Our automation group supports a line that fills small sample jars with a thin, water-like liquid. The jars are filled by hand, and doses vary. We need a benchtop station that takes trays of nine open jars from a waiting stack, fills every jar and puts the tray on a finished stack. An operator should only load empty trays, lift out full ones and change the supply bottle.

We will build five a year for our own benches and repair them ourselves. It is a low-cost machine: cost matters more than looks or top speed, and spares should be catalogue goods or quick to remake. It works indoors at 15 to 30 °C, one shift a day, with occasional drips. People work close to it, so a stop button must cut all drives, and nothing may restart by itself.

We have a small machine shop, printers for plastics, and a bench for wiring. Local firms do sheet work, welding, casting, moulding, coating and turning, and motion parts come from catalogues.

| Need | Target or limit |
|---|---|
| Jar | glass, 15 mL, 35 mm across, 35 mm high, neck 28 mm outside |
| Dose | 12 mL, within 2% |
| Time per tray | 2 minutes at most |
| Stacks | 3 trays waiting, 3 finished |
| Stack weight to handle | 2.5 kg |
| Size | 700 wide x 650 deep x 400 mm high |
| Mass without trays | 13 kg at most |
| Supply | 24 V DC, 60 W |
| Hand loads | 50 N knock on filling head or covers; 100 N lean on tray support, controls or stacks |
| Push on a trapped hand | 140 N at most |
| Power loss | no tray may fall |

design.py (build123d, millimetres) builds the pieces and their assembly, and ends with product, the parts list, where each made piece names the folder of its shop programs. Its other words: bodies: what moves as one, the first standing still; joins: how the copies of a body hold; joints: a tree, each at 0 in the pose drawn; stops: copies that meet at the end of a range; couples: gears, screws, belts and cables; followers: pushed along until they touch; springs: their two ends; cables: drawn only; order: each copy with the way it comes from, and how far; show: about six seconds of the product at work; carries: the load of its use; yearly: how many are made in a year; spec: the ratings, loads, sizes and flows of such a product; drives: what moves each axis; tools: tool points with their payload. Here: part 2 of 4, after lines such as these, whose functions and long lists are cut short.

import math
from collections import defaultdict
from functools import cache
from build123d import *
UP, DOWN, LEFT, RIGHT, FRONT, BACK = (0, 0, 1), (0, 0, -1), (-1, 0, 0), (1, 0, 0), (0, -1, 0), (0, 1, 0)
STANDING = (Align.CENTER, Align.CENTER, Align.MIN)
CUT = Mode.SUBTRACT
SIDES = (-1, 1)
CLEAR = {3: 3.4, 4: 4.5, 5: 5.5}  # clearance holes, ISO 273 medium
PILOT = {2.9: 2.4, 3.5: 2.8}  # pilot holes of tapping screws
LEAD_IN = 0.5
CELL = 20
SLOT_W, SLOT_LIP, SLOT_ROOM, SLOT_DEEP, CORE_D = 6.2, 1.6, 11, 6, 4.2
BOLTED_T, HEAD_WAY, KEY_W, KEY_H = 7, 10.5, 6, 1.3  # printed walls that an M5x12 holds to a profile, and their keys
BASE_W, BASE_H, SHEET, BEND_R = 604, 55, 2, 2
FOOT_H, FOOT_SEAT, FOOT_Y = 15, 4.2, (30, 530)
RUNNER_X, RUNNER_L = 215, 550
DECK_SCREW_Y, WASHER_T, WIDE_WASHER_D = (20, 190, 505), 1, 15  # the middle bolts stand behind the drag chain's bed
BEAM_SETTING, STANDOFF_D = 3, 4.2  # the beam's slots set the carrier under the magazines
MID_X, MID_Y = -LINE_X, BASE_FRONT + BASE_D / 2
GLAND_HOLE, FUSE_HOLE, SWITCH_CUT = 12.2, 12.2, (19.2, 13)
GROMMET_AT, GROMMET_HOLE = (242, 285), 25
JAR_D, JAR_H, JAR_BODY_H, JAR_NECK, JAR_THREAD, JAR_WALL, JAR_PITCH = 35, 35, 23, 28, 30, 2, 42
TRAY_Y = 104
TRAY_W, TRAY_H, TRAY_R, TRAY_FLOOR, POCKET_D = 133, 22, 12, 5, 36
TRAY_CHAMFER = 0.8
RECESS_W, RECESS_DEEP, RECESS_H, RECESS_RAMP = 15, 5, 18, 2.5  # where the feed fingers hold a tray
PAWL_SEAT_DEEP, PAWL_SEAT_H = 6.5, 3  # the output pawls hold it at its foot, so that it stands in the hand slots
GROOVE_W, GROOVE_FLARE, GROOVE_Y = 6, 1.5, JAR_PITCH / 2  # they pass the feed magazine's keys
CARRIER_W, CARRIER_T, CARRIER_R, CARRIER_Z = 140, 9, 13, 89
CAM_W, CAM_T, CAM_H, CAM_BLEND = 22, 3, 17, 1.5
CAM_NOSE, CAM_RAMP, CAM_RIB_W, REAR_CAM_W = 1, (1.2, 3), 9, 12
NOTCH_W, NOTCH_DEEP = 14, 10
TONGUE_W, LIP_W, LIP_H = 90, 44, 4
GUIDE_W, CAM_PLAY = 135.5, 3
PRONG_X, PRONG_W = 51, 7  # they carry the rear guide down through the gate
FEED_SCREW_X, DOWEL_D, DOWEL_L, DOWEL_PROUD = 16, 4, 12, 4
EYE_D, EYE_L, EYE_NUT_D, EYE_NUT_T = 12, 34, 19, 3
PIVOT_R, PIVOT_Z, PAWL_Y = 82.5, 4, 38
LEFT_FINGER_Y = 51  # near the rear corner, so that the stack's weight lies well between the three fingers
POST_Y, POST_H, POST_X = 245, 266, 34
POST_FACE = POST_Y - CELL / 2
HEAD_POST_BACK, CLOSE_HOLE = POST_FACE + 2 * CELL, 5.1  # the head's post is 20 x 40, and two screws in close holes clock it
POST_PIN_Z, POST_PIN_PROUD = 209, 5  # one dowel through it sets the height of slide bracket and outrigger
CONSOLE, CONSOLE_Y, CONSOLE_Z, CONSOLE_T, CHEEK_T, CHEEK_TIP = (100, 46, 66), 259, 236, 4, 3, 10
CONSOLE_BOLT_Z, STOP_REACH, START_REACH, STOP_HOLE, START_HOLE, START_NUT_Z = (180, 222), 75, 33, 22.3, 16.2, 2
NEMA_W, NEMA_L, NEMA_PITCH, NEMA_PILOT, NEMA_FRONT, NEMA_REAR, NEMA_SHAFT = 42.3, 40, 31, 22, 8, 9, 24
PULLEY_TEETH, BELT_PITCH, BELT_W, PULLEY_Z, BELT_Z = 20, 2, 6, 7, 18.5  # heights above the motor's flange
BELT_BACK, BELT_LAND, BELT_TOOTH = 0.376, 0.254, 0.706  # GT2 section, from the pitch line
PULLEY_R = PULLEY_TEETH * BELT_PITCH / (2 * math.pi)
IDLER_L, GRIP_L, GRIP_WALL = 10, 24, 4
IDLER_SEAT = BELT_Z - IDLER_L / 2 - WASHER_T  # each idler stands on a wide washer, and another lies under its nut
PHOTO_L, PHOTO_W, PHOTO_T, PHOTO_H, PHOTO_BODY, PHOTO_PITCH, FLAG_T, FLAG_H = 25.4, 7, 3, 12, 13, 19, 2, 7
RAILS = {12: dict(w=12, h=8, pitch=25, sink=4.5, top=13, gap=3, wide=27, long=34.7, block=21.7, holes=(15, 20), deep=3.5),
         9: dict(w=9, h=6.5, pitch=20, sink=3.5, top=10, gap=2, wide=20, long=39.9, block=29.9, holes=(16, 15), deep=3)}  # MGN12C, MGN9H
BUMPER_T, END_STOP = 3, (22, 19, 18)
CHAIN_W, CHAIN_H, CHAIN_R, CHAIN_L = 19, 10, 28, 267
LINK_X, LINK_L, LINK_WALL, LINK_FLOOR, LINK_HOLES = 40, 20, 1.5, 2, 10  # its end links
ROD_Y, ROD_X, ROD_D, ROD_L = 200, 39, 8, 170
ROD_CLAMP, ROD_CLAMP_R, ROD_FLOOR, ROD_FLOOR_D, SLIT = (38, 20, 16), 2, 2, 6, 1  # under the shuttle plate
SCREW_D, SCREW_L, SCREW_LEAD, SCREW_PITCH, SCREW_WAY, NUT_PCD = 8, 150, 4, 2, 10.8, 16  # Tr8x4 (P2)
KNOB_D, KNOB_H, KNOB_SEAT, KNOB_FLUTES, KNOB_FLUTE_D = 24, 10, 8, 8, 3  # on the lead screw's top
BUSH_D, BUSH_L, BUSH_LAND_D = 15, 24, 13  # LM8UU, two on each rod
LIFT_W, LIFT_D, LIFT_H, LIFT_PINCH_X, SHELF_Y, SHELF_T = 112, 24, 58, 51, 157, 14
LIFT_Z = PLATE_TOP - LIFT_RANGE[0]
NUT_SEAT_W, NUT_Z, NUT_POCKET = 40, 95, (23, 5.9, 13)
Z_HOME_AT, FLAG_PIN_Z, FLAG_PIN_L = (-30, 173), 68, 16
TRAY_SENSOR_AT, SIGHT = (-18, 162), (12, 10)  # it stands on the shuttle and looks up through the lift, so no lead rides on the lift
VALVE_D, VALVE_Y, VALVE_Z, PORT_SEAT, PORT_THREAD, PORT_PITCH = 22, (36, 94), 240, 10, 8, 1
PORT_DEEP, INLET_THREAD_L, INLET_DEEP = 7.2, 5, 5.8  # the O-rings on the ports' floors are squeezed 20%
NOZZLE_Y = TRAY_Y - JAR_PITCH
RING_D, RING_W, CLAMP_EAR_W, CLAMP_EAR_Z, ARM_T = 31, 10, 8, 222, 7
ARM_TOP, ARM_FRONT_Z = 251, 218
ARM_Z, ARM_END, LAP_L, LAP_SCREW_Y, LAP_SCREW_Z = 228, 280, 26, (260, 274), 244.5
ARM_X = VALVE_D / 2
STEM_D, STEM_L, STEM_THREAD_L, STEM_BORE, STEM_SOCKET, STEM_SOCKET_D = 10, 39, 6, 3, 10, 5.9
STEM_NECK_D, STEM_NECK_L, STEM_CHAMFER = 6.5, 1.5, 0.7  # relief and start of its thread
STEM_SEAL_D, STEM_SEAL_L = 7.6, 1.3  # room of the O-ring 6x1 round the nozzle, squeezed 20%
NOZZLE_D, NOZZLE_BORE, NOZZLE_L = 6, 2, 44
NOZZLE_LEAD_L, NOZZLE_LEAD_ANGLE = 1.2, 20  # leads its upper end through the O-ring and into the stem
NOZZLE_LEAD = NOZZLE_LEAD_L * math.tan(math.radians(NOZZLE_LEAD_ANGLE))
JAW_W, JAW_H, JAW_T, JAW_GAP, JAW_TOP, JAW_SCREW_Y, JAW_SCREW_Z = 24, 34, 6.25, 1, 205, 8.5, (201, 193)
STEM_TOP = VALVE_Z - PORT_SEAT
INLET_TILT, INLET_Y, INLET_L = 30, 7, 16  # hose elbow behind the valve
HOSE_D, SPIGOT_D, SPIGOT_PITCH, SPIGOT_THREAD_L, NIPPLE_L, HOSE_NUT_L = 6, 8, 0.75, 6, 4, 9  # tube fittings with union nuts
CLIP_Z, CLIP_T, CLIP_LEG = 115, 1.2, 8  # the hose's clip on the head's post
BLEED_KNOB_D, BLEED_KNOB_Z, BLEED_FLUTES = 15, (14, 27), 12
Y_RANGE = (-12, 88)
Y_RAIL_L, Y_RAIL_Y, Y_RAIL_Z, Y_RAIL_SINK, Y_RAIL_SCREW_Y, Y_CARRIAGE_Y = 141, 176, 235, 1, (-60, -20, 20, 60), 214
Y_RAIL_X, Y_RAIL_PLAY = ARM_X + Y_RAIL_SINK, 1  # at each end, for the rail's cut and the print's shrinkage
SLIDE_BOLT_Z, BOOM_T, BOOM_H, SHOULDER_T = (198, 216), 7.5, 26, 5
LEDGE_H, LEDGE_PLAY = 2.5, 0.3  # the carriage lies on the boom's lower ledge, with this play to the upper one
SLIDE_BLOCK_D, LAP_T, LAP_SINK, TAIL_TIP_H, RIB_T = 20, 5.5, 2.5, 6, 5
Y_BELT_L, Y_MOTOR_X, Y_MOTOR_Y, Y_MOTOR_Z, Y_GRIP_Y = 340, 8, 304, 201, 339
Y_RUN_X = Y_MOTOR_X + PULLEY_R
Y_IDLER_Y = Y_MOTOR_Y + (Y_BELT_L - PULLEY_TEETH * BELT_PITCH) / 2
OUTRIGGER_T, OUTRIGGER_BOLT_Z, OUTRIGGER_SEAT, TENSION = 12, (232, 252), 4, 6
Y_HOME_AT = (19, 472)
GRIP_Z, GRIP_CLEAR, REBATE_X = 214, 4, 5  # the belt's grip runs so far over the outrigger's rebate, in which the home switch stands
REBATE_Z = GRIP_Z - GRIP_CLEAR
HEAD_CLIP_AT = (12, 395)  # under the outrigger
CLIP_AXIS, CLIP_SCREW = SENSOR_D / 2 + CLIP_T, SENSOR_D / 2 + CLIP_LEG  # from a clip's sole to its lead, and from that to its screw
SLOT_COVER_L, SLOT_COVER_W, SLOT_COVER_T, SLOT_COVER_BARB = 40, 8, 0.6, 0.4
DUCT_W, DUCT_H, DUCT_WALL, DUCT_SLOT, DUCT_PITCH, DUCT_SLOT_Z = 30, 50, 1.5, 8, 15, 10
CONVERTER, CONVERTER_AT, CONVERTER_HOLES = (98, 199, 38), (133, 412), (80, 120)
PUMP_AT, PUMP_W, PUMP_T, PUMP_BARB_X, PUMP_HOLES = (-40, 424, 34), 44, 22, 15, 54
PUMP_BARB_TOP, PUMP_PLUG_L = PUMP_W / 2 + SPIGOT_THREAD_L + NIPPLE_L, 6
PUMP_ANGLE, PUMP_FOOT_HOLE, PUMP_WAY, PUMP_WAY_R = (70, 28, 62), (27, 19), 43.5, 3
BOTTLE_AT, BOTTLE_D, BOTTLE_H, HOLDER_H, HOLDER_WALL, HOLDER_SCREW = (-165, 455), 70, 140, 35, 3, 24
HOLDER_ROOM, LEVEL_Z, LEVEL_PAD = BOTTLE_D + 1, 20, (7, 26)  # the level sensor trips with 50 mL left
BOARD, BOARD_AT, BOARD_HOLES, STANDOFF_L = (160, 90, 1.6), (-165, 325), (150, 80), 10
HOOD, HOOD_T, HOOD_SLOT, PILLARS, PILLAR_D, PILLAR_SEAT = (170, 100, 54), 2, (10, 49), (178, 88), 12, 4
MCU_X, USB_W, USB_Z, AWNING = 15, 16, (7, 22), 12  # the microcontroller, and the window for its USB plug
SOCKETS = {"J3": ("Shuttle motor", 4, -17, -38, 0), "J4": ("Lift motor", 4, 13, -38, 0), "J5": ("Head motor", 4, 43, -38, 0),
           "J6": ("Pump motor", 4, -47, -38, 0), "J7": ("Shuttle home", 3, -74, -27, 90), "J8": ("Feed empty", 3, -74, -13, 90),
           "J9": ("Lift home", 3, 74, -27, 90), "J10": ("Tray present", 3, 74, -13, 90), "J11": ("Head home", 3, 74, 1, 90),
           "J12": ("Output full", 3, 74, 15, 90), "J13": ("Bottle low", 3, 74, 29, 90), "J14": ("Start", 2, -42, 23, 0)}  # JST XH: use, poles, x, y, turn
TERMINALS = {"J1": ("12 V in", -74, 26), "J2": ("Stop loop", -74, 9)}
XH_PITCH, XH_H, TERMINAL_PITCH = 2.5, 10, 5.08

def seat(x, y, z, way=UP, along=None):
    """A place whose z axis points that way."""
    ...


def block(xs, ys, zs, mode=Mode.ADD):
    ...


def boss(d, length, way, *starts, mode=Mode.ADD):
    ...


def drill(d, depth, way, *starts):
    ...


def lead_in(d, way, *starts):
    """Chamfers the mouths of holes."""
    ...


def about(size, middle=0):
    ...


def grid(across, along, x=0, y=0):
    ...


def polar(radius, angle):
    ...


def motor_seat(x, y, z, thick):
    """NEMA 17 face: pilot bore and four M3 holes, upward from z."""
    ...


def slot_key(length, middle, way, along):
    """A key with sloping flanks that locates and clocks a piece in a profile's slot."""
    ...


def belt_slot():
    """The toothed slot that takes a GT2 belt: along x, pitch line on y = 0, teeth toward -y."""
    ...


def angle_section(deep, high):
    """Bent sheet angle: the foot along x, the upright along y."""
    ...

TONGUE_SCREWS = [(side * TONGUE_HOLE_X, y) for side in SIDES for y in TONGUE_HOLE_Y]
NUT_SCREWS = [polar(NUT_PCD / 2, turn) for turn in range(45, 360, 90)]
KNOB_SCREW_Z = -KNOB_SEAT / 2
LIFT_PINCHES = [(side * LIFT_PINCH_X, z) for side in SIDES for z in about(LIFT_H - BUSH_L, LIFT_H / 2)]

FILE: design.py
def make_lift_arm():
    """Origin: the lead screw's axis on the underside. The bushes of each rod stand 34 apart: a lean of 100 N on the carrier's front edge puts 250 N on each, of the 392 N that it bears at rest."""
    shelf, nut = CARRIER_Z - LIFT_Z, NUT_Z - LIFT_Z
    with BuildPart() as arm:
        with BuildSketch():
            RectangleRounded(LIFT_W, LIFT_D, 2)
        extrude(amount=LIFT_H)
        with BuildSketch(Plane.XY.offset(shelf)) as plan:
            with Locations((0, -LIFT_D / 2)):
                Rectangle(TONGUE_W, ROD_Y - LIFT_D / 2 - SHELF_Y, align=(Align.CENTER, Align.MAX))
            fillet(plan.vertices().group_by(Axis.Y)[0], 3)
        extrude(amount=-SHELF_T)
        block(about(NUT_SEAT_W), about(LIFT_D), (nut, LIFT_H), CUT)
        drill(SCREW_WAY, nut, UP, (0, 0, 0))  # the lead nut has play here, and is set to its screw
        drill(CLEAR[3], nut, UP, *[(x, y, 0) for x, y in NUT_SCREWS])
        with PolarLocations(0, 2, 45, 180):
            Box(*NUT_POCKET, align=STANDING, mode=CUT)  # holds four M3 nuts by their flats
        drill(5, 9, DOWN, *[(x, y - ROD_Y, shelf) for x, y in TONGUE_SCREWS])  # M4 inserts
        for side in SIDES:
            drill(BUSH_LAND_D, LIFT_H, UP, (side * ROD_X, 0, 0))
            for way, z in ((UP, 0), (DOWN, LIFT_H)):
                drill(BUSH_D, BUSH_L, way, (side * ROD_X, 0, z))
                lead_in(BUSH_D, way, (side * ROD_X, 0, z))
            with Locations((side * ROD_X, 0, BUSH_L)):  # the lower shoulder slopes, so that it prints without support
                Cone(BUSH_D / 2, BUSH_LAND_D / 2, BUSH_D - BUSH_LAND_D, align=STANDING, mode=CUT)
            block((side * ROD_X, side * LIFT_W / 2), about(2 * SLIT), (0, LIFT_H), CUT)
        drill(CLEAR[3], LIFT_D, BACK, *[(x, -LIFT_D / 2, z) for x, z in LIFT_PINCHES])
        block(about(SIGHT[0], TRAY_SENSOR_AT[0]), about(SIGHT[1], TRAY_SENSOR_AT[1] - ROD_Y), (0, shelf), CUT)
        drill(3.1, FLAG_PIN_Z + FLAG_PIN_L - LIFT_Z, UP, (Z_HOME_AT[0], Z_HOME_AT[1] - ROD_Y, 0))
    return arm.part


def make_lift_knob():
    """Winds the lift back by hand while the drives are dead. Origin: the lead screw's top end; the set screw lies toward +x."""
    with BuildPart() as knob:
        with BuildSketch(Plane.XY.offset(-KNOB_SEAT)):
            Circle(KNOB_D / 2)
            with PolarLocations(KNOB_D / 2, KNOB_FLUTES, 180 / KNOB_FLUTES):
                Circle(KNOB_FLUTE_D / 2, mode=CUT)
        extrude(amount=KNOB_H)
        drill(SCREW_D + 0.2, KNOB_SEAT, DOWN, (0, 0, 0))
        lead_in(SCREW_D + 0.2, UP, (0, 0, -KNOB_SEAT))
        drill(CLEAR[3], KNOB_D / 2, RIGHT, (0, 0, KNOB_SCREW_Z))
        drill(4, 4, LEFT, (KNOB_D / 2, 0, KNOB_SCREW_Z))  # M3 insert
    return knob.part


def carrier_cam(wide, high, ribbed=True, blended=True):
    """A tab on the carrier's rim. The ramp on its inner side centres the tray; its rib stands in the tray's recess"""
    rim = CARRIER_W / 2
    with BuildPart() as cam:
        with BuildSketch(Plane.XZ):
            Polygon((rim - CAM_T, 0), (rim, 0), (rim, high - CAM_NOSE), (rim - CAM_NOSE, high), (rim - CAM_T + CAM_RAMP[0], high), (rim - CAM_T, high - CAM_RAMP[1]), align=None)
        extrude(amount=wide / 2, both=True)
        if ribbed:
            with BuildSketch(Plane.XZ):
                Polygon((rim - CAM_T - RECESS_DEEP, 0), (rim - CAM_T, 0), (rim - CAM_T, high - CAM_RAMP[1]), align=None)
            extrude(amount=CAM_RIB_W / 2, both=True)
        if blended:
            with BuildSketch(Plane.YZ.offset(rim - CAM_T)):
                Rectangle(wide + 2 * CAM_BLEND, CAM_BLEND, align=(Align.CENTER, Align.MIN))
                with Locations(*[(y, CAM_BLEND) for y in about(wide + 2 * CAM_BLEND)]):
                    Circle(CAM_BLEND, mode=CUT)
            extrude(amount=CAM_T)
    return cam.part


def make_carrier():
    """Its cams open the feed fingers, which let go of the stack 3 mm above it; the notches pass the output pawls and the feed magazine's prongs."""
    with BuildPart() as carrier:
        with BuildSketch():
            RectangleRounded(CARRIER_W, CARRIER_W, CARRIER_R)
            with GridLocations(CARRIER_W, 2 * PAWL_Y, 2, 2):
                Rectangle(2 * NOTCH_DEEP, NOTCH_W, mode=CUT)
            with Locations((0, CARRIER_W / 2)):
                Rectangle(2 * PRONG_X + PRONG_W + CAM_PLAY, NOTCH_DEEP, mode=CUT)
            Rectangle(TONGUE_W, ROD_Y - LIFT_D / 2 - TRAY_Y, align=(Align.CENTER, Align.MIN))
            with Locations((TRAY_SENSOR_AT[0], TRAY_SENSOR_AT[1] - TRAY_Y)):
                RectangleRounded(*SIGHT, 3, mode=CUT)
        extrude(amount=CARRIER_T)
        with Locations((0, 0, CARRIER_T)):
            with PolarLocations(0, 3, 180, 270):
                add(carrier_cam(CAM_W, CAM_H))
            with Locations((0, LEFT_FINGER_Y)):
                add(carrier_cam(REAR_CAM_W, CAM_H, blended=False), rotation=(0, 0, 180))
            add(carrier_cam(LIP_W, LIP_H, ribbed=False), rotation=(0, 0, 90))
        with Locations(*[(x, y - TRAY_Y, CARRIER_T) for x, y in TONGUE_SCREWS]):
            CounterSinkHole(CLEAR[4] / 2, 4.7, counter_sink_angle=90)
    return carrier.part


def tray_recess(wide):
    """The ramp at its foot lets the tray slip past a finger's nose."""
    with BuildPart() as recess:
        with BuildSketch(Plane.XZ):
            Polygon((0, 0), (0, RECESS_H), (-RECESS_DEEP, RECESS_H), (-RECESS_DEEP, TRAY_FLOOR), (-RECESS_DEEP - RECESS_RAMP, 0), align=None)
        extrude(amount=wide / 2, both=True)
    return recess.part


def make_tray():
    """It works either way round with its grooves to left and right, and the feed magazine's keys let it in only so."""
    with BuildPart() as groove:
        with BuildSketch(Plane.YZ):
            half = [(GROOVE_W / 2 + GROOVE_FLARE, 0), (GROOVE_W / 2, 2 * GROOVE_FLARE), (GROOVE_W / 2, TRAY_H)]
            Polygon(*half, *[(-u, v) for u, v in reversed(half)], align=None)
        extrude(amount=RECESS_DEEP, dir=LEFT)
    with BuildPart() as tray:
        with BuildSketch():
            RectangleRounded(TRAY_W, TRAY_W, TRAY_R)
        extrude(amount=TRAY_H)
        fillet(tray.edges().group_by(Axis.Z)[-1], 1.5)
        chamfer(tray.edges().group_by(Axis.Z)[0], TRAY_CHAMFER)
        pockets = [(i * JAR_PITCH, j * JAR_PITCH, TRAY_H) for i in (-1, 0, 1) for j in (-1, 0, 1)]
        drill(POCKET_D, TRAY_H - TRAY_FLOOR, DOWN, *pockets)
        lead_in(POCKET_D, DOWN, *pockets)
        with PolarLocations(TRAY_W / 2, 4):
            add(tray_recess(RECESS_W), mode=CUT)
        with PolarLocations(TRAY_W / 2, 2):
            with GridLocations(1, 2 * LEFT_FINGER_Y, 1, 2):
                add(tray_recess(RECESS_W), mode=CUT)
            with GridLocations(1, 2 * PAWL_Y, 1, 2):
                Box(2 * PAWL_SEAT_DEEP, RECESS_W, PAWL_SEAT_H, align=STANDING, mode=CUT)
            with GridLocations(1, 2 * GROOVE_Y, 1, 2):
                add(groove.part, mode=CUT)
    return tray.part


# Head

RING_YS = (VALVE_Y[0] + RING_W / 2, VALVE_Y[1] - RING_W / 2)


def make_head_arm():
    """Origin: the valve's axis over the nozzle. Two slit rings clamp the valve; shoulders at the rail's ends are the stops."""
    top, low, front_low = ARM_TOP - VALVE_Z, ARM_Z - VALVE_Z, ARM_FRONT_Z - VALVE_Z
    start, step, end = VALVE_Y[0] - NOZZLE_Y, VALVE_Y[1] - NOZZLE_Y, ARM_END - NOZZLE_Y
    rail_y, rail_z, room = Y_RAIL_Y - NOZZLE_Y, Y_RAIL_Z - VALVE_Z, Y_RAIL_L / 2 + Y_RAIL_PLAY
    with BuildPart() as arm:
        with BuildSketch(Plane.YZ.offset(ARM_X)):
            Polygon((start, front_low), (step, front_low), (step + 2 * (low - front_low), low), (end, low), (end, top), (start, top), align=None)
        extrude(amount=ARM_T)
        for y in RING_YS:
            with BuildSketch(Plane.XZ.offset(NOZZLE_Y - y)):
                Circle(RING_D / 2)
                Rectangle(CLAMP_EAR_W, -front_low, align=(Align.MIN, Align.MAX))
                with Locations((CLAMP_EAR_W, 0)):
                    Rectangle(ARM_X - CLAMP_EAR_W, -front_low, align=(Align.MIN, Align.MAX), mode=CUT)
                Circle(VALVE_D / 2, mode=CUT)
            extrude(amount=RING_W / 2, both=True)
        drill(CLEAR[3], ARM_X + ARM_T, RIGHT, *[(0, y - NOZZLE_Y, CLAMP_EAR_Z - VALVE_Z - 0.5) for y in RING_YS])
        block((ARM_X, Y_RAIL_X), about(2 * room, rail_y), about(RAILS[9]["w"] + 0.3, rail_z), CUT)
        for side in SIDES:
            with BuildSketch(Plane.XY.offset(low)) as shoulder:
                with Locations((ARM_X, rail_y + side * (room + SHOULDER_T / 2))):
                    Rectangle(RAILS[9]["h"] - Y_RAIL_SINK, SHOULDER_T, align=(Align.MAX, Align.CENTER))
                chamfer(shoulder.vertices().group_by(Axis.X)[0], LEAD_IN)
            extrude(amount=2 * (rail_z - low))
        drill(4, ARM_T, RIGHT, *[(ARM_X, rail_y + y, rail_z) for y in Y_RAIL_SCREW_Y])  # M3 inserts
        drill(CLEAR[3], ARM_T, RIGHT, *[(ARM_X, y - NOZZLE_Y, LAP_SCREW_Z - VALVE_Z) for y in LAP_SCREW_Y])
    return arm.part


def make_head_belt_clamp():
    """The arm's tail, which butts against its end. The slack belt is laid in through the window in its left side and pressed down into the slot.
    Origin: the belt's pitch line, at the arm's lower edge. The fin behind works the home switch."""
    high, left, lap = ARM_TOP - ARM_Z, ARM_X - Y_RUN_X, ARM_END - Y_GRIP_Y
    low, floor = GRIP_Z - ARM_Z, Y_MOTOR_Z + BELT_Z - BELT_W / 2 - 0.2 - ARM_Z
    jaw, back = -BELT_W - 0.5, BELT_BACK + 0.1
    fin, tip = about(FLAG_T, Y_HOME_AT[0] - Y_RUN_X), Y_HOME_AT[1] + 2 - Y_RANGE[1] - Y_GRIP_Y
    screws = [(left - LAP_T, y - Y_GRIP_Y, LAP_SCREW_Z - ARM_Z) for y in LAP_SCREW_Y]
    with BuildPart() as tail:
        block((left - LAP_T, left), (lap - LAP_L, lap + LAP_L / 2), (0, high))
        block((left, left + ARM_T), (lap, 0), (0, high))
        block((-GRIP_WALL, fin[1]), about(GRIP_L), (low, high))
        block(fin, (0, tip), (floor, 0))
        block((fin[1] - ARM_T, fin[1]), (0, tip), (0, high))
        with BuildSketch(Plane.YZ):
            Polygon((lap, high), (tip, TAIL_TIP_H), (tip, high), align=None)
        extrude(amount=2 * ARM_T, both=True, mode=CUT)
        with BuildSketch(Plane.XZ):
            Polygon((-GRIP_WALL, jaw), (-back - LEAD_IN, jaw), (back, jaw - 2 * back - LEAD_IN), (back, 0), (-GRIP_WALL, GRIP_WALL + back), align=None)
        extrude(amount=GRIP_L / 2, both=True, mode=CUT)
        extrude(Location((0, 0, floor), -90) * belt_slot(), amount=BELT_W, dir=UP, mode=CUT)
        drill(CLEAR[3], LAP_T, RIGHT, *screws)
        drill(6.2, LAP_SINK, RIGHT, *screws)
    return tail.part


def make_slide_bracket():
    """A deep block with a boom, whose two ledges level the carriage. Origin: the middle post's front face, at the rail's height."""
    face, reach = Y_RAIL_X - RAILS[9]["top"] - MID_X, Y_CARRIAGE_Y - POST_FACE - RAILS[9]["block"] / 2
    bolts = [z - Y_RAIL_Z for z in SLIDE_BOLT_Z]
    screws = grid(*RAILS[9]["holes"], Y_CARRIAGE_Y - POST_FACE)
    with BuildPart() as bracket:
        block((-CELL / 2, face), (-SLIDE_BLOCK_D, 0), (bolts[0] - 8, BOOM_H / 2))
        add(slot_key(BOOM_H, (0, 0, 0), BACK, UP))
        block((face - BOOM_T, face), (reach, 0), about(BOOM_H))
        with BuildSketch(Plane.XZ) as ledges:
            with Locations((face, 0)):
                Rectangle(LEDGE_H, BOOM_H, align=(Align.MIN, Align.CENTER))
            with Locations((face, -RAILS[9]["wide"] / 2)):
                Rectangle(LEDGE_H, RAILS[9]["wide"] + LEDGE_PLAY, align=Align.MIN, mode=CUT)
            chamfer(ledges.vertices().group_by(Axis.X)[-1], LEAD_IN)
        extrude(amount=-reach, dir=FRONT)
        with BuildSketch():
            Polygon((-CELL / 2, -SLIDE_BLOCK_D), (face - BOOM_T, reach), (face - BOOM_T, -SLIDE_BLOCK_D), align=None)
        extrude(amount=RIB_T / 2, both=True)
        drill(CLEAR[5], BOLTED_T, FRONT, *[(0, 0, z) for z in bolts])
        with BuildSketch(Plane.XZ.offset(BOLTED_T)):  # ways for the screws' heads, eight-sided, so that they print lying
            with Locations(*[(0, z) for z in bolts]):
                RegularPolygon(HEAD_WAY / 2, 8, major_radius=False, rotation=22.5)
        extrude(amount=SLIDE_BLOCK_D - BOLTED_T, mode=CUT)
        drill(DOWEL_D + 0.1, POST_PIN_PROUD + 0.5, FRONT, (0, 0, POST_PIN_Z - Y_RAIL_Z))
        lead_in(DOWEL_D + 0.1, FRONT, (0, 0, POST_PIN_Z - Y_RAIL_Z))
        drill(CLEAR[3], BOOM_T, LEFT, *[(face, y, z) for y, z in screws])
        drill(6.2, CELL, LEFT, *[(face - BOOM_T, y, z) for y, z in screws])
    return bracket.part


def make_outrigger():
    """Carries the head's motor, idler and home switch behind the middle post, on a deep rib. Origin: the motor's axis on its flange."""
    post, half = HEAD_POST_BACK - Y_MOTOR_Y, NEMA_W / 2
    idler, sensor = Y_IDLER_Y - Y_MOTOR_Y, (Y_HOME_AT[0] - Y_MOTOR_X, Y_HOME_AT[1] - Y_MOTOR_Y)
    left, right = about(CELL, MID_X - Y_MOTOR_X)
    bolts = [z - Y_MOTOR_Z for z in OUTRIGGER_BOLT_Z]
    top = bolts[1] + 7
    with BuildPart() as outrigger:
        with BuildSketch():
            Polygon((left, post), (right, post), (half, -half), (half, half), (8, half + 13), (8, sensor[1] - 20), (sensor[0] + 14, sensor[1] - 5),
                    (sensor[0] + 14, sensor[1] + 5), (-8, sensor[1] + 5), (left, idler - 20), align=None)
        extrude(amount=OUTRIGGER_T)
        block((REBATE_X - Y_MOTOR_X, NEMA_W), (post, sensor[1] + 5), (REBATE_Z - Y_MOTOR_Z, OUTRIGGER_T), CUT)
        block((left, right), (post, post + BOLTED_T), (0, top))
        add(slot_key(2 * OUTRIGGER_T, (MID_X - Y_MOTOR_X, post, OUTRIGGER_T), FRONT, UP))
        with BuildSketch(Plane.YZ.offset(left)):
            Polygon((post, OUTRIGGER_T), (idler - 20, OUTRIGGER_T), (post + BOLTED_T, top), (post, top), align=None)
        extrude(amount=RIB_T, dir=RIGHT)
        with BuildSketch():
            with Locations((0, idler)):
                SlotCenterToCenter(TENSION, WIDE_WASHER_D + 0.5, rotation=90)
        extrude(amount=IDLER_SEAT)
        with BuildSketch():
            with Locations((0, idler)):
                SlotCenterToCenter(TENSION, 5.2, rotation=90)
        extrude(amount=BELT_Z, mode=CUT)
        motor_seat(0, 0, 0, OUTRIGGER_T)
        drill(6.5, OUTRIGGER_T, UP, *[(x, y, OUTRIGGER_SEAT) for x, y in grid(NEMA_PITCH, NEMA_PITCH)])
        drill(CLEAR[5], BOLTED_T, BACK, *[(MID_X - Y_MOTOR_X, post, z) for z in bolts])
        drill(DOWEL_D + 0.1, KEY_H + POST_PIN_PROUD + 0.5, BACK, (MID_X - Y_MOTOR_X, post - KEY_H, POST_PIN_Z - Y_MOTOR_Z))
        drill(PILOT[2.9], OUTRIGGER_T, UP, *[(x, sensor[1], 0) for x in about(PHOTO_PITCH, sensor[0])])
        drill(PILOT[3.5], OUTRIGGER_T, UP, (HEAD_CLIP_AT[0] - CLIP_SCREW - Y_MOTOR_X, HEAD_CLIP_AT[1] - Y_MOTOR_Y, 0))  # for the clip of the switch's lead
    return outrigger.part


def make_outlet_stem():
    """Origin: the shoulder that seats on the valve."""
    with BuildPart() as stem:
        with BuildSketch(Plane.XZ):
            neck, thread = STEM_NECK_D / 2, PORT_THREAD / 2  # M8x1
            Polygon((STEM_BORE / 2, STEM_THREAD_L), (STEM_BORE / 2, STEM_SOCKET - STEM_L), (STEM_SOCKET_D / 2, STEM_SOCKET - STEM_L), (STEM_SOCKET_D / 2, STEM_SEAL_L - STEM_L),
                    (STEM_SEAL_D / 2, STEM_SEAL_L - STEM_L), (STEM_SEAL_D / 2, -STEM_L), (STEM_D / 2 - LEAD_IN, -STEM_L), (STEM_D / 2, LEAD_IN - STEM_L), (STEM_D / 2, 0), (neck, 0), (neck, STEM_NECK_L), (thread, STEM_NECK_L),
                    (thread, STEM_THREAD_L - STEM_CHAMFER), (thread - STEM_CHAMFER, STEM_THREAD_L), align=None)
        revolve(axis=Axis.Z)
    return stem.part


def make_nozzle():
    with BuildPart() as nozzle:
        with BuildSketch():
            Circle(NOZZLE_D / 2)
            Circle(NOZZLE_BORE / 2, mode=CUT)
        extrude(amount=NOZZLE_L)
        end = nozzle.faces().sort_by(Axis.Z)[-1]
        chamfer(end.outer_wire().edges(), NOZZLE_LEAD, NOZZLE_LEAD_L, reference=end)
    return nozzle.part


@cache
def make_nozzle_jaw():
    """Origin: the nozzle's axis at the jaw's top. Two jaws clamp the nozzle to the stem."""
    with BuildPart() as jaw:
        block((JAW_GAP / 2, JAW_GAP / 2 + JAW_T), about(JAW_W), (-JAW_H, 0))
        chamfer(jaw.edges().filter_by(Axis.Z).group_by(Axis.X)[-1], LEAD_IN)
        drill(STEM_D, JAW_TOP - STEM_TOP + STEM_L, DOWN, (0, 0, 0))
        drill(NOZZLE_D, JAW_H, DOWN, (0, 0, 0))
        drill(CLEAR[3], JAW_GAP + JAW_T, RIGHT, *[(0, side * JAW_SCREW_Y, z - JAW_TOP) for side in SIDES for z in JAW_SCREW_Z])
    return jaw.part


# Rear deck

def make_pump_bracket():
    wide, deep, high = PUMP_ANGLE
    with BuildPart() as bracket:
        extrude(Plane.YZ * angle_section(deep, high), amount=wide / 2, both=True)
        with BuildSketch(Plane.XZ):
            with Locations((0, PUMP_AT[2])):
                RectangleRounded(PUMP_WAY, PUMP_WAY, PUMP_WAY_R)
        extrude(amount=SHEET, dir=BACK, mode=CUT)
        drill(CLEAR[3], SHEET, BACK, *[(x, 0, PUMP_AT[2]) for x in about(PUMP_HOLES)])
        drill(CLEAR[4], SHEET, UP, *[(side * PUMP_FOOT_HOLE[0], PUMP_FOOT_HOLE[1], 0) for side in SIDES])
    return bracket.part


def make_bottle_holder():
    """The level sensor stands in the pad on its left, just off the bottle's wall."""
    with BuildPart() as holder:
        Cylinder(HOLDER_ROOM / 2 + HOLDER_WALL, HOLDER_H, align=STANDING)
        block((-HOLDER_ROOM / 2 - LEVEL_PAD[0], 0), about(LEVEL_PAD[1]), (0, HOLDER_H))
        drill(HOLDER_ROOM, HOLDER_H, UP, (0, 0, 2 * HOLDER_WALL))
        lead_in(HOLDER_ROOM, DOWN, (0, 0, HOLDER_H))
        drill(EYE_D + 0.4, HOLDER_ROOM, LEFT, (0, 0, LEVEL_Z))
        drill(EYE_NUT_D + 0.6, HOLDER_ROOM / 2 + EYE_NUT_T, LEFT, (0, 0, LEVEL_Z))
        with Locations(*[(side * HOLDER_SCREW, 0, 2 * HOLDER_WALL) for side in SIDES]):
            CounterBoreHole(2, 4, HOLDER_WALL + 0.5)
    return holder.part


def make_hood():
    """Keeps drips off the controller. Leads and air pass by slots in its front and left walls, away from the liquid; the USB window behind has a sill and an awning."""
    wide, deep, high = HOOD
    with BuildPart() as hood:
        with BuildSketch():
            RectangleRounded(wide, deep, 3)
            with GridLocations(*PILLARS, 2, 2):
                Circle(PILLAR_D / 2)
        extrude(amount=high)
        block(about(wide - 2 * HOOD_T), about(deep - 2 * HOOD_T), (0, high - HOOD_T), CUT)
        for ref in ("J3", "J4", "J5", "J6", "J9"):
            block(about(HOOD_SLOT[0], SOCKETS[ref][2]), (-deep / 2, 0), (0, HOOD_SLOT[1]), CUT)
        for y in (SOCKETS["J7"][3], SOCKETS["J8"][3], *[y for _, _, y in TERMINALS.values()]):
            block((-wide / 2, 0), about(HOOD_SLOT[0], y), (0, HOOD_SLOT[1]), CUT)
        with BuildSketch(Plane.XZ) as window:
            with Locations((MCU_X, USB_Z[0])):
                Rectangle(USB_W, USB_Z[1] - USB_Z[0], align=(Align.CENTER, Align.MIN))
            chamfer(window.vertices().group_by(Axis.Y)[0], 3)
        extrude(amount=deep, dir=BACK, mode=CUT)
        with BuildSketch(Plane.YZ.offset(MCU_X)):
            Polygon((deep / 2, USB_Z[1]), (deep / 2 + AWNING, USB_Z[1]), (deep / 2 + AWNING, USB_Z[1] + HOOD_T), (deep / 2, USB_Z[1] + HOOD_T + AWNING), align=None)
        extrude(amount=USB_W, both=True)
        seats = [(x, y, PILLAR_SEAT) for x, y in grid(*PILLARS)]
        drill(8, high, UP, *seats)
        with Locations(*seats):
            CounterSinkHole(CLEAR[3] / 2, 4, counter_sink_angle=90)
    return hood.part


def make_controller_board():
    with BuildPart() as board:
        with BuildSketch():
            Rectangle(BOARD[0], BOARD[1])
            with GridLocations(*BOARD_HOLES, 2, 2):
                Circle(1.6, mode=CUT)
            with Locations(*[(x, v) for _, x, y in TERMINALS.values() for v in about(TERMINAL_PITCH, y)]):
                Circle(0.75, mode=CUT)  # the terminal blocks' pins
        extrude(amount=BOARD[2])
    return board.part


# Bought: fasteners

HEADS = {"cap": {3: (5.5, 3), 4: (7, 4), 5: (8.5, 5)}, "button": {4: (7.6, 2.2), 5: (9.5, 2.75)}, "pan": {2.9: (5.5, 2.4), 3: (5.6, 2.4), 3.5: (6.6, 2.9), 4: (8, 3.1)}}
NUTS = {3: (5.5, 2.4), 4: (7, 3.2), 5: (8, 4.7)}


def key_socket(d, z):
    with BuildSketch(Plane.XY.offset(z)) as socket:
        RegularPolygon(0.3 * d, 6, major_radius=False)
    return socket.sketch


@cache
def make_screw(kind, d, length):
    across, high = HEADS[kind][d]
    with BuildPart() as screw:
        Cylinder(across / 2, high, align=STANDING)
        fillet(screw.edges().group_by(Axis.Z)[-1], 0.3 if kind == "cap" else 0.7 * high)
        boss(d, length, DOWN, (0, 0, 0))
        if kind == "pan":
            with Locations(Pos(0, 0, high), Pos(0, 0, high) * Rot(0, 0, 90)):
                Box(0.9 * d, 0.2 * d, high, mode=CUT)
        else:
            extrude(key_socket(d, high), amount=-0.55 * high, mode=CUT)
    return screw.part


@cache
def make_sunk_screw(d, length):
    with BuildPart() as screw:
        with BuildSketch(Plane.XZ):
            Polygon((0, 0), (0, -length), (d / 2, -length), (d / 2, -0.62 * d), (1.12 * d, 0), align=None)
        revolve(axis=Axis.Z)
        extrude(key_socket(d, 0), amount=-0.45 * d, mode=CUT)
    return screw.part


@cache
def make_pin(d, length, way=UP, bore=0):
    """Dowels, studs, set screws, washers, inserts and standoffs."""
    with BuildPart() as pin:
        boss(d, length, way, (0, 0, 0))
        if bore:
            drill(bore, length, way, (0, 0, 0))
    return pin.part


@cache
def make_nut(d, locking=False):
    flats, high = NUTS[d]
    with BuildPart() as nut:
        with BuildSketch():
            RegularPolygon(flats / 2, 6, major_radius=False)
        extrude(amount=high)
        if locking:
            Cylinder(0.47 * flats, high + 1.5, align=STANDING)
        drill(d, 2 * high, UP, (0, 0, 0))
    return nut.part


@cache
def make_clinch_nut():
    with BuildPart() as nut:
        Cylinder(3.15, 1.5, align=STANDING)
        boss(STANDOFF_D, 0.9, DOWN, (0, 0, 0))
        Cylinder(1.5, 3, mode=CUT)
    return nut.part

@cache
def make_slot_nut(d):
    """Its sprung ball presses on the slot's floor, so it stays where it is put."""
    with BuildPart() as nut:
        with BuildSketch(Plane.YZ.offset(-3.5)):
            Polygon((-5, 0), (-5, -2.1), (-4, -3.1), (4, -3.1), (5, -2.1), (5, 0), align=None)
        extrude(amount=11, dir=RIGHT)
        Box(5.8, 5.8, 1.3, align=STANDING)
        with Locations((5, 0, SLOT_LIP - SLOT_DEEP + 1.5)):
            Sphere(1.5)
        Cylinder(d / 2, 10, mode=CUT)
    return nut.part


@cache
def make_foot():
    with BuildPart() as foot:
        with BuildSketch(Plane.XZ):
            Polygon((2.65, 0), (2.65, -FOOT_SEAT), (5.5, -FOOT_SEAT), (5.5, -FOOT_H), (12.5, -FOOT_H), (15, 0), align=None)
        revolve(axis=Axis.Z)
        drill(12.6, 1, UP, (0, 0, -FOOT_SEAT))
    return foot.part


@cache
def make_foot_washer():
    with BuildPart() as washer:
        boss(12.6, 1, UP, (0, 0, -FOOT_SEAT))
        drill(5.3, 1, UP, (0, 0, -FOOT_SEAT))
    return washer.part


@cache
def make_bumper():
    with BuildPart() as bumper:
        Cone(4.2, 5, BUMPER_T, align=(Align.CENTER, Align.CENTER, Align.MAX))
    return bumper.part


# Bought: drives and guides

def nema_slice(zs):
    with BuildPart() as piece:
        block(about(NEMA_W), about(NEMA_W), zs)
        chamfer(piece.edges().filter_by(Axis.Z), 4.5)
    return piece.part


@cache
def make_motor_caps(shaft):
    with BuildPart() as caps:
        add([nema_slice((-NEMA_FRONT, 0)), nema_slice((-NEMA_L, NEMA_REAR - NEMA_L))])
        Cylinder(NEMA_PILOT / 2, 2, align=STANDING)
        drill(shaft + 0.2, NEMA_FRONT + 1, DOWN, (0, 0, 2))
        drill(3, 4.5, DOWN, *[(x, y, 0) for x, y in grid(NEMA_PITCH, NEMA_PITCH)])
        block(about(16), (-NEMA_W / 2 - 6, -NEMA_W / 2), (2 - NEMA_L, 7 - NEMA_L))  # keyed plug of the leads
    return caps.part


@cache
def make_motor_stator():
    return nema_slice((NEMA_REAR - NEMA_L, -NEMA_FRONT))


@cache
def make_motor_shaft():
    with BuildPart() as shaft:
        boss(5, NEMA_SHAFT + NEMA_FRONT - 1.2, DOWN, (0, 0, NEMA_SHAFT))
        block(about(5), (2, 3), (NEMA_SHAFT - 15, NEMA_SHAFT), CUT)
    return shaft.part


def make_lead_screw():
    with BuildPart() as screw:
        boss(SCREW_D, SCREW_L + NEMA_FRONT - 1.2, DOWN, (0, 0, SCREW_L))
        chamfer(screw.edges().group_by(Axis.Z)[-1], 0.8)
    return screw.part


def make_lead_nut():
    with BuildPart() as nut:
        Cylinder(11, 3.5, align=STANDING)
        boss(10.2, 15, UP, (0, 0, -10))
        drill(3.5, 3.5, UP, *[(x, y, 0) for x, y in NUT_SCREWS])
        drill(SCREW_D + 0.1, 15, UP, (0, 0, -10))
    return nut.part


def toothed_wheel(flange):
    """The 20 GT2 teeth between two flanges, about z = 0."""
    with BuildPart() as wheel:
        with BuildSketch():
            Circle(PULLEY_R - BELT_LAND)
            with PolarLocations(PULLEY_R - BELT_LAND, PULLEY_TEETH, 180 / PULLEY_TEETH):
                Rectangle(1.5, 1.25, mode=CUT)
        extrude(amount=3.5, both=True)
        with Locations((0, 0, -4), (0, 0, 4)):
            Cylinder(flange / 2, 1)
    return wheel.part


@cache
def make_pulley():
    with BuildPart() as pulley:
        Cylinder(8, 7, align=STANDING)
        with Locations((0, 0, BELT_Z - PULLEY_Z)):
            add(toothed_wheel(16))
        drill(5, 16, UP, (0, 0, 0))
        for way in (RIGHT, BACK):
            drill(3, 8, way, (0, 0, 3.5))
    return pulley.part


@cache
def make_idler():
    with BuildPart() as idler:
        add(toothed_wheel(18))
        Cylinder(3.55, IDLER_L, mode=CUT)
        Cylinder(4.3, 4.2, mode=CUT)
    return idler.part


@cache
def make_idler_sleeve():
    with BuildPart() as sleeve:
        Cylinder(3.5, IDLER_L)
        Cylinder(4.25, 4.1)
        Cylinder(2.5, IDLER_L, mode=CUT)
    return sleeve.part


def make_belt(length):
    """Endless GT2 belt round two pulleys, the first at the origin and the second along x."""
    span, land = (length - PULLEY_TEETH * BELT_PITCH) / 2, PULLEY_R - BELT_LAND
    teeth = [(x + u, v) for x in range(5, int(span) - 4, BELT_PITCH) for u, v in ((-0.5, land), (-0.4, land - BELT_TOOTH), (0.4, land - BELT_TOOTH), (0.5, land))]
    run = [(0, land), *teeth, (span, land)]
    inside = Wire([*Wire.make_polygon(run, close=False).edges(), Edge.make_three_point_arc((span, land), (span + land, 0), (span, -land)),
                   *Wire.make_polygon([(x, -y) for x, y in run], close=False).edges(), Edge.make_three_point_arc((0, -land), (-land, 0), (0, land))])
    with BuildSketch() as back:
        with Locations((span / 2, 0)):
            SlotCenterToCenter(span, 2 * (PULLEY_R + BELT_BACK))
    with BuildPart() as belt:
        extrude(Pos(0, 0, -BELT_W / 2) * Face(back.wire(), [inside]), amount=BELT_W, dir=UP, clean=False)
    return belt.part


def rail_section(size, play=0):
    w, h = RAILS[size]["w"] / 2 + play, RAILS[size]["h"]
    half = [(w, -play), (w, 0.45 * h), (w - 0.9, 0.58 * h), (w - 0.9, 0.68 * h), (w, 0.8 * h), (w, h + play)]
    with BuildSketch(Plane.YZ) as section:
        Polygon(*half, *[(-u, v) for u, v in reversed(half)], align=None)
    return section.sketch


def make_rail(size, length):
    rail_of = RAILS[size]
    with BuildPart() as rail:
        extrude(rail_section(size), amount=length / 2, both=True)
        with Locations((0, 0, rail_of["h"])):
            with GridLocations(rail_of["pitch"], 1, (length - 10) // rail_of["pitch"] + 1, 1):
                CounterBoreHole(1.75, 3, rail_of["sink"], rail_of["h"])
    return rail.part


@cache
def make_carriage(size):
    rail_of = RAILS[size]
    with BuildPart() as carriage:
        block(about(rail_of["block"]), about(rail_of["wide"]), (rail_of["gap"], rail_of["top"]))
        block(about(rail_of["long"]), about(rail_of["wide"] - 0.8), (rail_of["gap"], rail_of["top"] - 0.5))  # end caps with wipers
        extrude(rail_section(size, 0.05), amount=rail_of["long"], both=True, mode=CUT)
        drill(3, rail_of["deep"], DOWN, *[(x, y, rail_of["top"]) for x, y in grid(*rail_of["holes"])])
    return carriage.part


@cache
def make_ball_bush():
    with BuildPart() as bush:
        Cylinder(BUSH_D / 2, BUSH_L, align=STANDING)
        chamfer(bush.edges().filter_by(GeomType.CIRCLE), 0.3)
        drill(ROD_D + 0.04, BUSH_L, UP, (0, 0, 0))
    return bush.part


@cache
def make_chain_end():
    """End link of the drag chain, screwed down through its floor; the chain leaves toward +x."""
    with BuildPart() as link:
        Box(LINK_L, CHAIN_W, CHAIN_H, align=STANDING)
        fillet(link.edges().filter_by(Axis.Y).group_by(Axis.Z)[-1], 3)
        block(about(LINK_L), about(CHAIN_W - 2 * LINK_WALL), (LINK_FLOOR, CHAIN_H), CUT)
        with Locations(*[(x, 0, LINK_FLOOR) for x in about(LINK_HOLES)]):
            CounterSinkHole(CLEAR[3] / 2, 3.5, counter_sink_angle=90)
    return link.part


# Bought: the way of the liquid

@cache
def make_o_ring(bore, cord):
    with BuildPart() as ring:
        Torus((bore + cord) / 2, cord / 2)
    return ring.part


def spigot(length, way, *starts):
    """A threaded port whose nipple takes a hose of 4 mm bore."""
    boss(SPIGOT_D, length - NIPPLE_L, way, *starts)
    with Locations(*[seat(*start, way) * Pos(0, 0, length - NIPPLE_L) for start in starts]):
        Cone(2.6, 2, NIPPLE_L, align=STANDING)


@cache
def make_hose_nut():
    """Union nut, which squeezes the hose on its nipple. Origin: its mouth; the thread lies toward -z."""
    with BuildPart() as nut:
        with BuildSketch():
            RegularPolygon(5, 6, major_radius=False)
            Circle(HOSE_D / 2 + 0.1, mode=CUT)
        extrude(amount=-HOSE_NUT_L)
        drill(SPIGOT_D, SPIGOT_THREAD_L + 1, UP, (0, 0, -HOSE_NUT_L))
    return nut.part


@cache
def make_clip(d):
    """Nylon P-clip: the hose or lead runs along y, and the screw lies toward +x."""
    with BuildPart() as clip:
        with BuildSketch(Plane.XZ):
            Rectangle(d / 2 + CLIP_LEG + 5, 2 * CLIP_T, align=Align.MIN)
            with Locations((0, d / 2 + CLIP_T)):
                Circle(d / 2 + CLIP_T)
                Circle(d / 2, mode=CUT)
        extrude(amount=5, both=True)
        fillet(clip.edges().filter_by(Axis.Z).group_by(Axis.X)[-1], 4)
        drill(4.4, 2 * CLIP_T, UP, (d / 2 + CLIP_LEG, 0, 0))
    return clip.part


@cache
def make_jar():
    body, neck, bead = JAR_D / 2, JAR_NECK / 2, JAR_THREAD / 2
    shoulder = JAR_BODY_H + body - neck
    with BuildPart() as jar:
        with BuildSketch(Plane.XZ) as section:
            Polygon((0, 0), (body, 0), (body, JAR_BODY_H), (neck, shoulder), (neck, JAR_H), (neck - JAR_WALL, JAR_H), (neck - JAR_WALL, shoulder - 1),
                    (body - JAR_WALL, JAR_BODY_H - 1), (body - JAR_WALL, 3), (0, 3), align=None)
            fillet(section.vertices().filter_by(lambda v: v.X > neck + 1), 2.5)
            fillet(section.vertices().group_by(Axis.Y)[-1], 0.7)
            with Locations((neck, JAR_H - 2.8), (neck, JAR_H - 6)):  # the neck's thread
                Circle(bead - neck)
        revolve(axis=Axis.Z)
    return jar.part


def make_dosing_valve():
    """Origin: where its cross bore meets its axis, which lies along y."""
    front, back = VALVE_Y[0] - NOZZLE_Y, VALVE_Y[1] - NOZZLE_Y
    with BuildPart() as valve:
        boss(VALVE_D, back - front, BACK, (0, front, 0))
        fillet(valve.edges().group_by(Axis.Y)[0], 1)
        drill(3, 0.5, BACK, (0, front, 0))  # the dimple in its cap
        drill(STEM_BORE, back, BACK, (0, 0, 0))
        drill(6, INLET_DEEP, FRONT, (0, back, 0))
        Cylinder(STEM_BORE / 2, VALVE_D, mode=CUT)
        for side in SIDES:
            drill(13, 2, (0, 0, side), (0, 0, side * PORT_SEAT))
            drill(PORT_THREAD, PORT_DEEP, (0, 0, -side), (0, 0, side * PORT_SEAT))
    return valve.part


def make_bleed_body():
    with BuildPart() as body:
        Cylinder(6, 6, align=STANDING)
        chamfer(body.edges().group_by(Axis.Z)[-1], 1)
        boss(PORT_THREAD, STEM_THREAD_L, DOWN, (0, 0, 0))
        drill(5, 7, DOWN, (0, 0, 6))
    return body.part


def make_bleed_knob():
    with BuildPart() as knob:
        low, top = BLEED_KNOB_Z
        boss(BLEED_KNOB_D, top - low, UP, (0, 0, low))
        fillet(knob.edges().filter_by(GeomType.CIRCLE), 1.5)
        with Locations((0, 0, (low + top) / 2)):
            with PolarLocations(BLEED_KNOB_D / 2 + 0.6, BLEED_FLUTES):
                Cylinder(1, top - low, align=STANDING, mode=CUT)
        boss(6.5, low - 6, UP, (0, 0, 6))
        boss(5, 5, DOWN, (0, 0, 6))
    return knob.part


def make_hose_elbow():
    """Origin: the seat of its thread, which points to -z; the spigot points along x."""
    with BuildPart() as elbow:
        with BuildSketch():
            RegularPolygon(4.5, 6, major_radius=False)
        extrude(amount=INLET_Y + 4.5)
        boss(6, INLET_THREAD_L, DOWN, (0, 0, 0))
        spigot(INLET_L, RIGHT, (0, 0, INLET_Y))
        drill(STEM_BORE, INLET_Y + INLET_THREAD_L, UP, (0, 0, -INLET_THREAD_L))
        drill(STEM_BORE, INLET_L + 1.5, RIGHT, (-1.5, 0, INLET_Y))
    return elbow.part


def make_pump_body():
    """Origin: the pump's axis on the flange; the head lies toward +z, the stepper toward -z, the ports toward +y."""
    with BuildPart() as pump:
        with BuildSketch():
            RectangleRounded(PUMP_W, PUMP_W, 5)
        extrude(amount=PUMP_T)
        with BuildSketch():
            SlotCenterToCenter(PUMP_HOLES, 10)
            with GridLocations(PUMP_HOLES, 1, 2, 1):
                Circle(CLEAR[3] / 2, mode=CUT)
        extrude(amount=3)
        add(nema_slice((-NEMA_L, 0)))
        block(about(16), about(5), (-NEMA_L - PUMP_PLUG_L, 0))  # keyed plug of the leads
        ports = [(side * PUMP_BARB_X, 0, PUMP_T / 2) for side in SIDES]
        spigot(PUMP_BARB_TOP, BACK, *ports)
        drill(STEM_BORE, PUMP_W, BACK, *ports)
        with BuildSketch(Plane.XZ):
            with Locations((-PUMP_BARB_X, PUMP_T / 2)):
                Circle(STEM_BORE / 2)
        revolve(axis=Axis.Z, revolution_arc=180, mode=CUT)  # the tube that the rollers squeeze
        drill(2 * PUMP_BARB_X - 6, PUMP_T, UP, (0, 0, 2))
        drill(6.1, 12, DOWN, (0, 0, 2))
    return pump.part


def make_pump_rotor():
    with BuildPart() as rotor:
        boss(6, PUMP_T + 9, UP, (0, 0, -9.9))
        boss(2 * PUMP_BARB_X - 7, 2, UP, (0, 0, 2.1))
        boss(9, PUMP_T - 6, UP, *[(*polar(7, turn), 4) for turn in (90, 210, 330)])
    return rotor.part


def make_bottle():
    with BuildPart() as bottle:
        with BuildSketch(Plane.XZ):
            r = BOTTLE_D / 2
            Polygon((0, 0), (r - 3, 0), (r, 3), (r, BOTTLE_H - 32), (18, BOTTLE_H - 16), (18, BOTTLE_H), (3.5, BOTTLE_H), (3.5, BOTTLE_H - 2), (15, BOTTLE_H - 2),
                    (15, BOTTLE_H - 15), (r - 1, BOTTLE_H - 33), (r - 1, 3.5), (r - 3.5, 1), (0, 1), align=None)
        revolve(axis=Axis.Z)
    return bottle.part


# Bought: electrics

@cache
def make_photo_switch(slotted=True):
    """Stands on z = 0 with its two holes along x; the slot runs along y."""
    with BuildPart() as switch:
        with BuildSketch():
            RectangleRounded(PHOTO_L, PHOTO_W, 1)
            with GridLocations(PHOTO_PITCH, 1, 2, 1):
                Circle(1.6, mode=CUT)
        extrude(amount=PHOTO_T)
        block(about(PHOTO_BODY), about(PHOTO_W), (0, PHOTO_H if slotted else PHOTO_W))
        if slotted:
            block(about(5), about(PHOTO_W), (PHOTO_T, PHOTO_H), CUT)
    return switch.part


@cache
def make_round_sensor():
    with BuildPart() as sensor:
        Cylinder(EYE_D / 2, EYE_L, align=STANDING)
        drill(EYE_D - 3, 0.5, UP, (0, 0, 0))
    return sensor.part


@cache
def make_ring_nut(bore, across, high):
    with BuildPart() as nut:
        Cylinder(across / 2, high, align=STANDING)
        with PolarLocations(across / 2, 12):
            Cylinder(0.05 * across, high, align=STANDING, mode=CUT)
        drill(bore, high, UP, (0, 0, 0))
    return nut.part


@cache
def make_duct(length, screw):
    """Slotted wiring duct along x."""
    with BuildPart() as duct:
        block(about(length), about(DUCT_W), (0, DUCT_H - DUCT_WALL))
        block(about(length), about(DUCT_W - 2 * DUCT_WALL), (DUCT_WALL, DUCT_H), CUT)
        with Locations((0, 0, DUCT_SLOT_Z)):
            with GridLocations(DUCT_PITCH, 1, length // DUCT_PITCH, 1):
                Box(DUCT_SLOT, DUCT_W, DUCT_H, align=STANDING, mode=CUT)
        drill(CLEAR[4], DUCT_WALL, UP, *[(side * screw, 0, 0) for side in SIDES])
    return duct.part


@cache
def make_duct_lid(length):
    with BuildPart() as lid:
        block(about(length), about(DUCT_W), (DUCT_H - DUCT_WALL, DUCT_H))
        for side in SIDES:
            block(about(length), about(1, side * (DUCT_W / 2 - DUCT_WALL - 0.5)), (DUCT_H - 5, DUCT_H - DUCT_WALL))
    return lid.part


@cache
def make_slot_cover():
    """Snaps into a profile's slot and shuts the leads in. It lies on z = 0 and runs along x."""
    mouth, leg, tip = SLOT_W / 2, SLOT_W / 2 - SLOT_COVER_T, -SLOT_LIP - 2 * SLOT_COVER_BARB
    half = [(SLOT_COVER_W / 2, SLOT_COVER_T), (SLOT_COVER_W / 2, 0), (mouth, 0), (mouth, -SLOT_LIP), (mouth + SLOT_COVER_BARB, -SLOT_LIP), (mouth, tip), (leg, tip), (leg, 0)]
    with BuildPart() as cover:
        with BuildSketch(Plane.YZ):
            Polygon(*half, *[(-u, v) for u, v in reversed(half)], align=None)
        extrude(amount=SLOT_COVER_L, dir=RIGHT)
    return cover.part


def make_converter_case():
    """Perforated case; the terminals stand in front of it, toward -y."""
    wide, long, high = CONVERTER
    with BuildPart() as case:
        block(about(wide), about(long), (0, high))
        block(about(wide - 2), (16 - long / 2, long / 2 - 1), (4, high - 1), CUT)
        block(about(wide), (-long / 2, 15 - long / 2), (4, high), CUT)
        block(about(wide - 2), (-long / 2, 0), (4, 6), CUT)
        with Locations((0, 7.5, high - 0.5)):
            with HexLocations(4.5, 11, 18):
                Cylinder(2.75, 1, mode=CUT)
        drill(3, 4, UP, *[(x, y, 0) for x, y in grid(*CONVERTER_HOLES)])
    return case.part


CONVERTER_POLES = [-24, -8, 8, 24]  # 12 V plus and minus, 24 V minus and plus


def make_converter_core():
    wide, long, high = CONVERTER
    with BuildPart() as core:
        block(about(wide - 6), (18 - long / 2, long / 2 - 3), (4, high - 8))
        block(about(wide - 6), (1 - long / 2, long / 2 - 3), (4, 5.6))
        block(about(70), (1 - long / 2, 14 - long / 2), (4, 16))
        drill(7, 3, DOWN, *[(x, 7.5 - long / 2, 16) for x in CONVERTER_POLES])
    return core.part


@cache
def make_socket(poles):
    """JST XH socket with its keyed plug."""
    with BuildPart() as socket:
        block(about((poles + 1) * XH_PITCH), (-3.4, 2.35), (0, 7))
        block(about(poles * XH_PITCH + 2.3), (-2.6, 1.6), (7, XH_H))
    return socket.part


@cache
def make_terminal():
    with BuildPart() as terminal:
        block(about(2 * TERMINAL_PITCH), (-4, 3.6), (0, 10))
        drill(3.8, 2, DOWN, *[(x, 0, 10) for x in about(TERMINAL_PITCH)])
        drill(3, 3, BACK, *[(x, -4, 3.5) for x in about(TERMINAL_PITCH)])
    return terminal.part


def make_grommet():
    with BuildPart() as grommet:
        with Locations((0, 0, 1), (0, 0, -SHEET - 1)):
            Cylinder(15.5, 2)
        fillet(grommet.edges().filter_by(GeomType.CIRCLE), 0.8)
        boss(GROMMET_HOLE, SHEET, DOWN, (0, 0, 0))
        Cylinder(9.5, 12, mode=CUT)
    return grommet.part


def make_gland():
    with BuildPart() as gland:
        with BuildSketch():
            RegularPolygon(7.5, 6, major_radius=False)
        extrude(amount=13)
        boss(14, 8, UP, (0, 0, 13))
        fillet(gland.edges().group_by(Axis.Z)[-1], 3)
        boss(12, 7, DOWN, (0, 0, 0))
        drill(5.4, 28, UP, (0, 0, -7))
    return gland.part


def make_fuse_holder():
    with BuildPart() as holder:
        Cylinder(7.5, 8, align=STANDING)
        chamfer(holder.edges().group_by(Axis.Z)[-1], 1)
        block(about(10), about(1.5), (6.5, 8), CUT)
        boss(12, 10, DOWN, (0, 0, 0))
        boss(10, 28, DOWN, (0, 0, 0))
        for x in about(6):
            block(about(0.8, x), about(3), (-34, -28))
    return holder.part


def make_switch_housing():
    long, wide = SWITCH_CUT
    with BuildPart() as housing:
        block(about(21), about(15), (0, 2))
        block(about(long - 0.3), about(wide - 0.3), (-12.5, 0))
        with BuildSketch(Plane.XZ):
            Polygon((long / 2 - 0.2, -SHEET + 0.6), (long / 2 - 0.2, -8), (long / 2 + 0.55, -SHEET - 0.9), align=None)
            mirror(about=Plane.YZ)
        extrude(amount=3, both=True)
        block(about(long - 2.3), about(wide - 1.7), (-4.6, 2), CUT)
        drill(1.3, wide - 0.8, BACK, (0, 0.4 - wide / 2, 1))
        for x in (0, 7):
            block(about(0.8, x), about(4.8), (-20, -12.5))
    return housing.part


def make_switch_rocker():
    with BuildPart() as rocker:
        with BuildSketch(Plane.XZ):
            Circle(8.3)
            Polygon((0, 1.3), (-8.3, 2.8), (-8.3, -2), (8.3, -2), (8.3, 2.8), align=None, mode=Mode.INTERSECT)
        extrude(amount=SWITCH_CUT[1] / 2 - 1, both=True)
        boss(1.2, SWITCH_CUT[1] - 0.9, BACK, (0, 0.45 - SWITCH_CUT[1] / 2, 0))
    return rocker.part


def make_stop_body():
    with BuildPart() as body:
        Cylinder(14.75, 11, align=STANDING)
        fillet(body.edges().group_by(Axis.Z)[-1], 1.2)
        boss(22, 12, DOWN, (0, 0, 0))
        drill(18.3, 6, DOWN, (0, 0, 11))
    return body.part


def make_stop_head():
    with BuildPart() as head:
        boss(30, 19, UP, (0, 0, 20))
        fillet(head.edges().group_by(Axis.Z)[-1], 9)
        boss(18, 10, UP, (0, 0, 10))
    return head.part


def make_stop_contacts():
    """The contact block with the threaded collar that clamps the button to the console."""
    with BuildPart() as contacts:
        boss(29, 11, DOWN, (0, 0, -CONSOLE_T))
        block(about(29.5), about(29.5), (-19, -15))
        block(about(38), about(9.7), (-47, -19))
        drill(22, 10.5, DOWN, (0, 0, -CONSOLE_T))
        drill(6.5, 3, UP, *[(x, 0, -47) for x in about(28)])
    return contacts.part


def make_start_body():
    with BuildPart() as body:
        Cylinder(9, 2, align=STANDING)
        chamfer(body.edges().group_by(Axis.Z)[-1], 0.8)
        boss(16, 15, DOWN, (0, 0, 0))
        boss(14, 26, DOWN, (0, 0, 0))
        for x in (-4, 0, 4):
            block(about(0.5, x), about(2.8), (-33, -26))
        drill(1.2, 10, RIGHT, (-5, 0, -31))
        drill(12.2, 5.1, DOWN, (0, 0, 2))
    return body.part


def make_start_head():
    with BuildPart() as head:
        boss(12, 2.8, UP, (0, 0, -0.5))
        fillet(head.edges().group_by(Axis.Z)[-1], 0.25)
    return head.part


def make_start_nut():
    with BuildPart() as nut:
        with BuildSketch(Plane.XY.offset(-START_NUT_Z)):
            RegularPolygon(9, 6, major_radius=False)
            Circle(8.04, mode=CUT)
        extrude(amount=-3)
    return nut.part


def make_supply_plug():
    """Keyed two-pole plug of the 24 V lead; the wires leave toward +y."""
    with BuildPart() as plug:
        with BuildSketch(Plane.XZ) as section:
            Rectangle(16, 8, align=(Align.CENTER, Align.MIN))
            chamfer(section.vertices().group_by(Axis.X)[0], 2.5)
        extrude(amount=22)
        drill(4, 8, BACK, *[(x, -22, 4) for x in about(7.2)])
    return plug.part


# Places

PLACES = defaultdict(list)


def fit(piece, places):
    """Notes further copies of a piece, and gives their names."""
    first = len(PLACES[piece])
    PLACES[piece] += places
    return [f"{piece}-{k + 1}" for k in range(first, len(PLACES[piece]))]


def copies(piece, shape):
    return [place * shape for place in PLACES[piece]]


def level(spots, z, way=UP, x=0):
    return [seat(x + u, v, z, way) for u, v in spots]


def bolted(screw, points, way, groove, grip):
    """Screws through so much grip into slot nuts, at points on a profile's face. Gives the screws' and the nuts' names."""
    faces = [seat(*point, way, groove) for point in points]
    nut = "Slot nut " + screw.split()[-1].split("x")[0]
    return fit(screw, [face * Pos(0, 0, grip) for face in faces]), fit(nut, [face * Pos(0, 0, -SLOT_LIP) for face in faces])


def stepper(flange):
    """A belt motor with its pulley. Gives the names of the fixed parts, of the shaft, of the pulley and of its set screws."""
    hub = flange * Pos(0, 0, PULLEY_Z)
    return (fit("Stepper caps", [flange]) + fit("Stepper stator", [flange]), fit("Stepper shaft", [flange]), fit("Pulley", [hub]),
            fit("Set screw M3x5", [hub * seat(7.5, 0, 3.5, RIGHT), hub * seat(0, 7, 3.5, BACK)]))


def idler(x, y, flange_z):
    """Gives the names of an idler's sleeve, wheel, screw, washers and nut."""
    middle, under = Pos(x, y, flange_z + BELT_Z), seat(x, y, flange_z, DOWN)
    return (fit("Idler sleeve", [middle]), fit("Idler", [middle]), fit("Button screw M5x35", [middle * Pos(0, 0, IDLER_L / 2)]),
            fit("Wide washer", [Pos(x, y, flange_z + IDLER_SEAT), under]), fit("Lock nut M5", [under * Pos(0, 0, WASHER_T)]))


# Frame
UNDER_Z = -SHEET - 2 * CELL
runners = fit("Runner", [seat(MID_X + side * RUNNER_X, MID_Y, -SHEET - CELL, BACK, (side, 0, 0)) for side in SIDES])
cross_screws = {side: fit("Cap screw M5x25", [seat(MID_X + side * (RUNNER_X + CELL / 2 - SLOT_DEEP), POST_Y, z, (side, 0, 0)) for z in about(CELL, -SHEET - CELL)]) for side in SIDES}
FOOT_SPOTS = [(MID_X + side * RUNNER_X, y, UNDER_Z) for side in SIDES for y in FOOT_Y]
feet = fit("Foot", [Pos(*spot) for spot in FOOT_SPOTS]) + fit("Foot washer", [Pos(*spot) for spot in FOOT_SPOTS])
foot_screws, foot_nuts = bolted("Button screw M5x8", FOOT_SPOTS, DOWN, BACK, FOOT_SEAT)
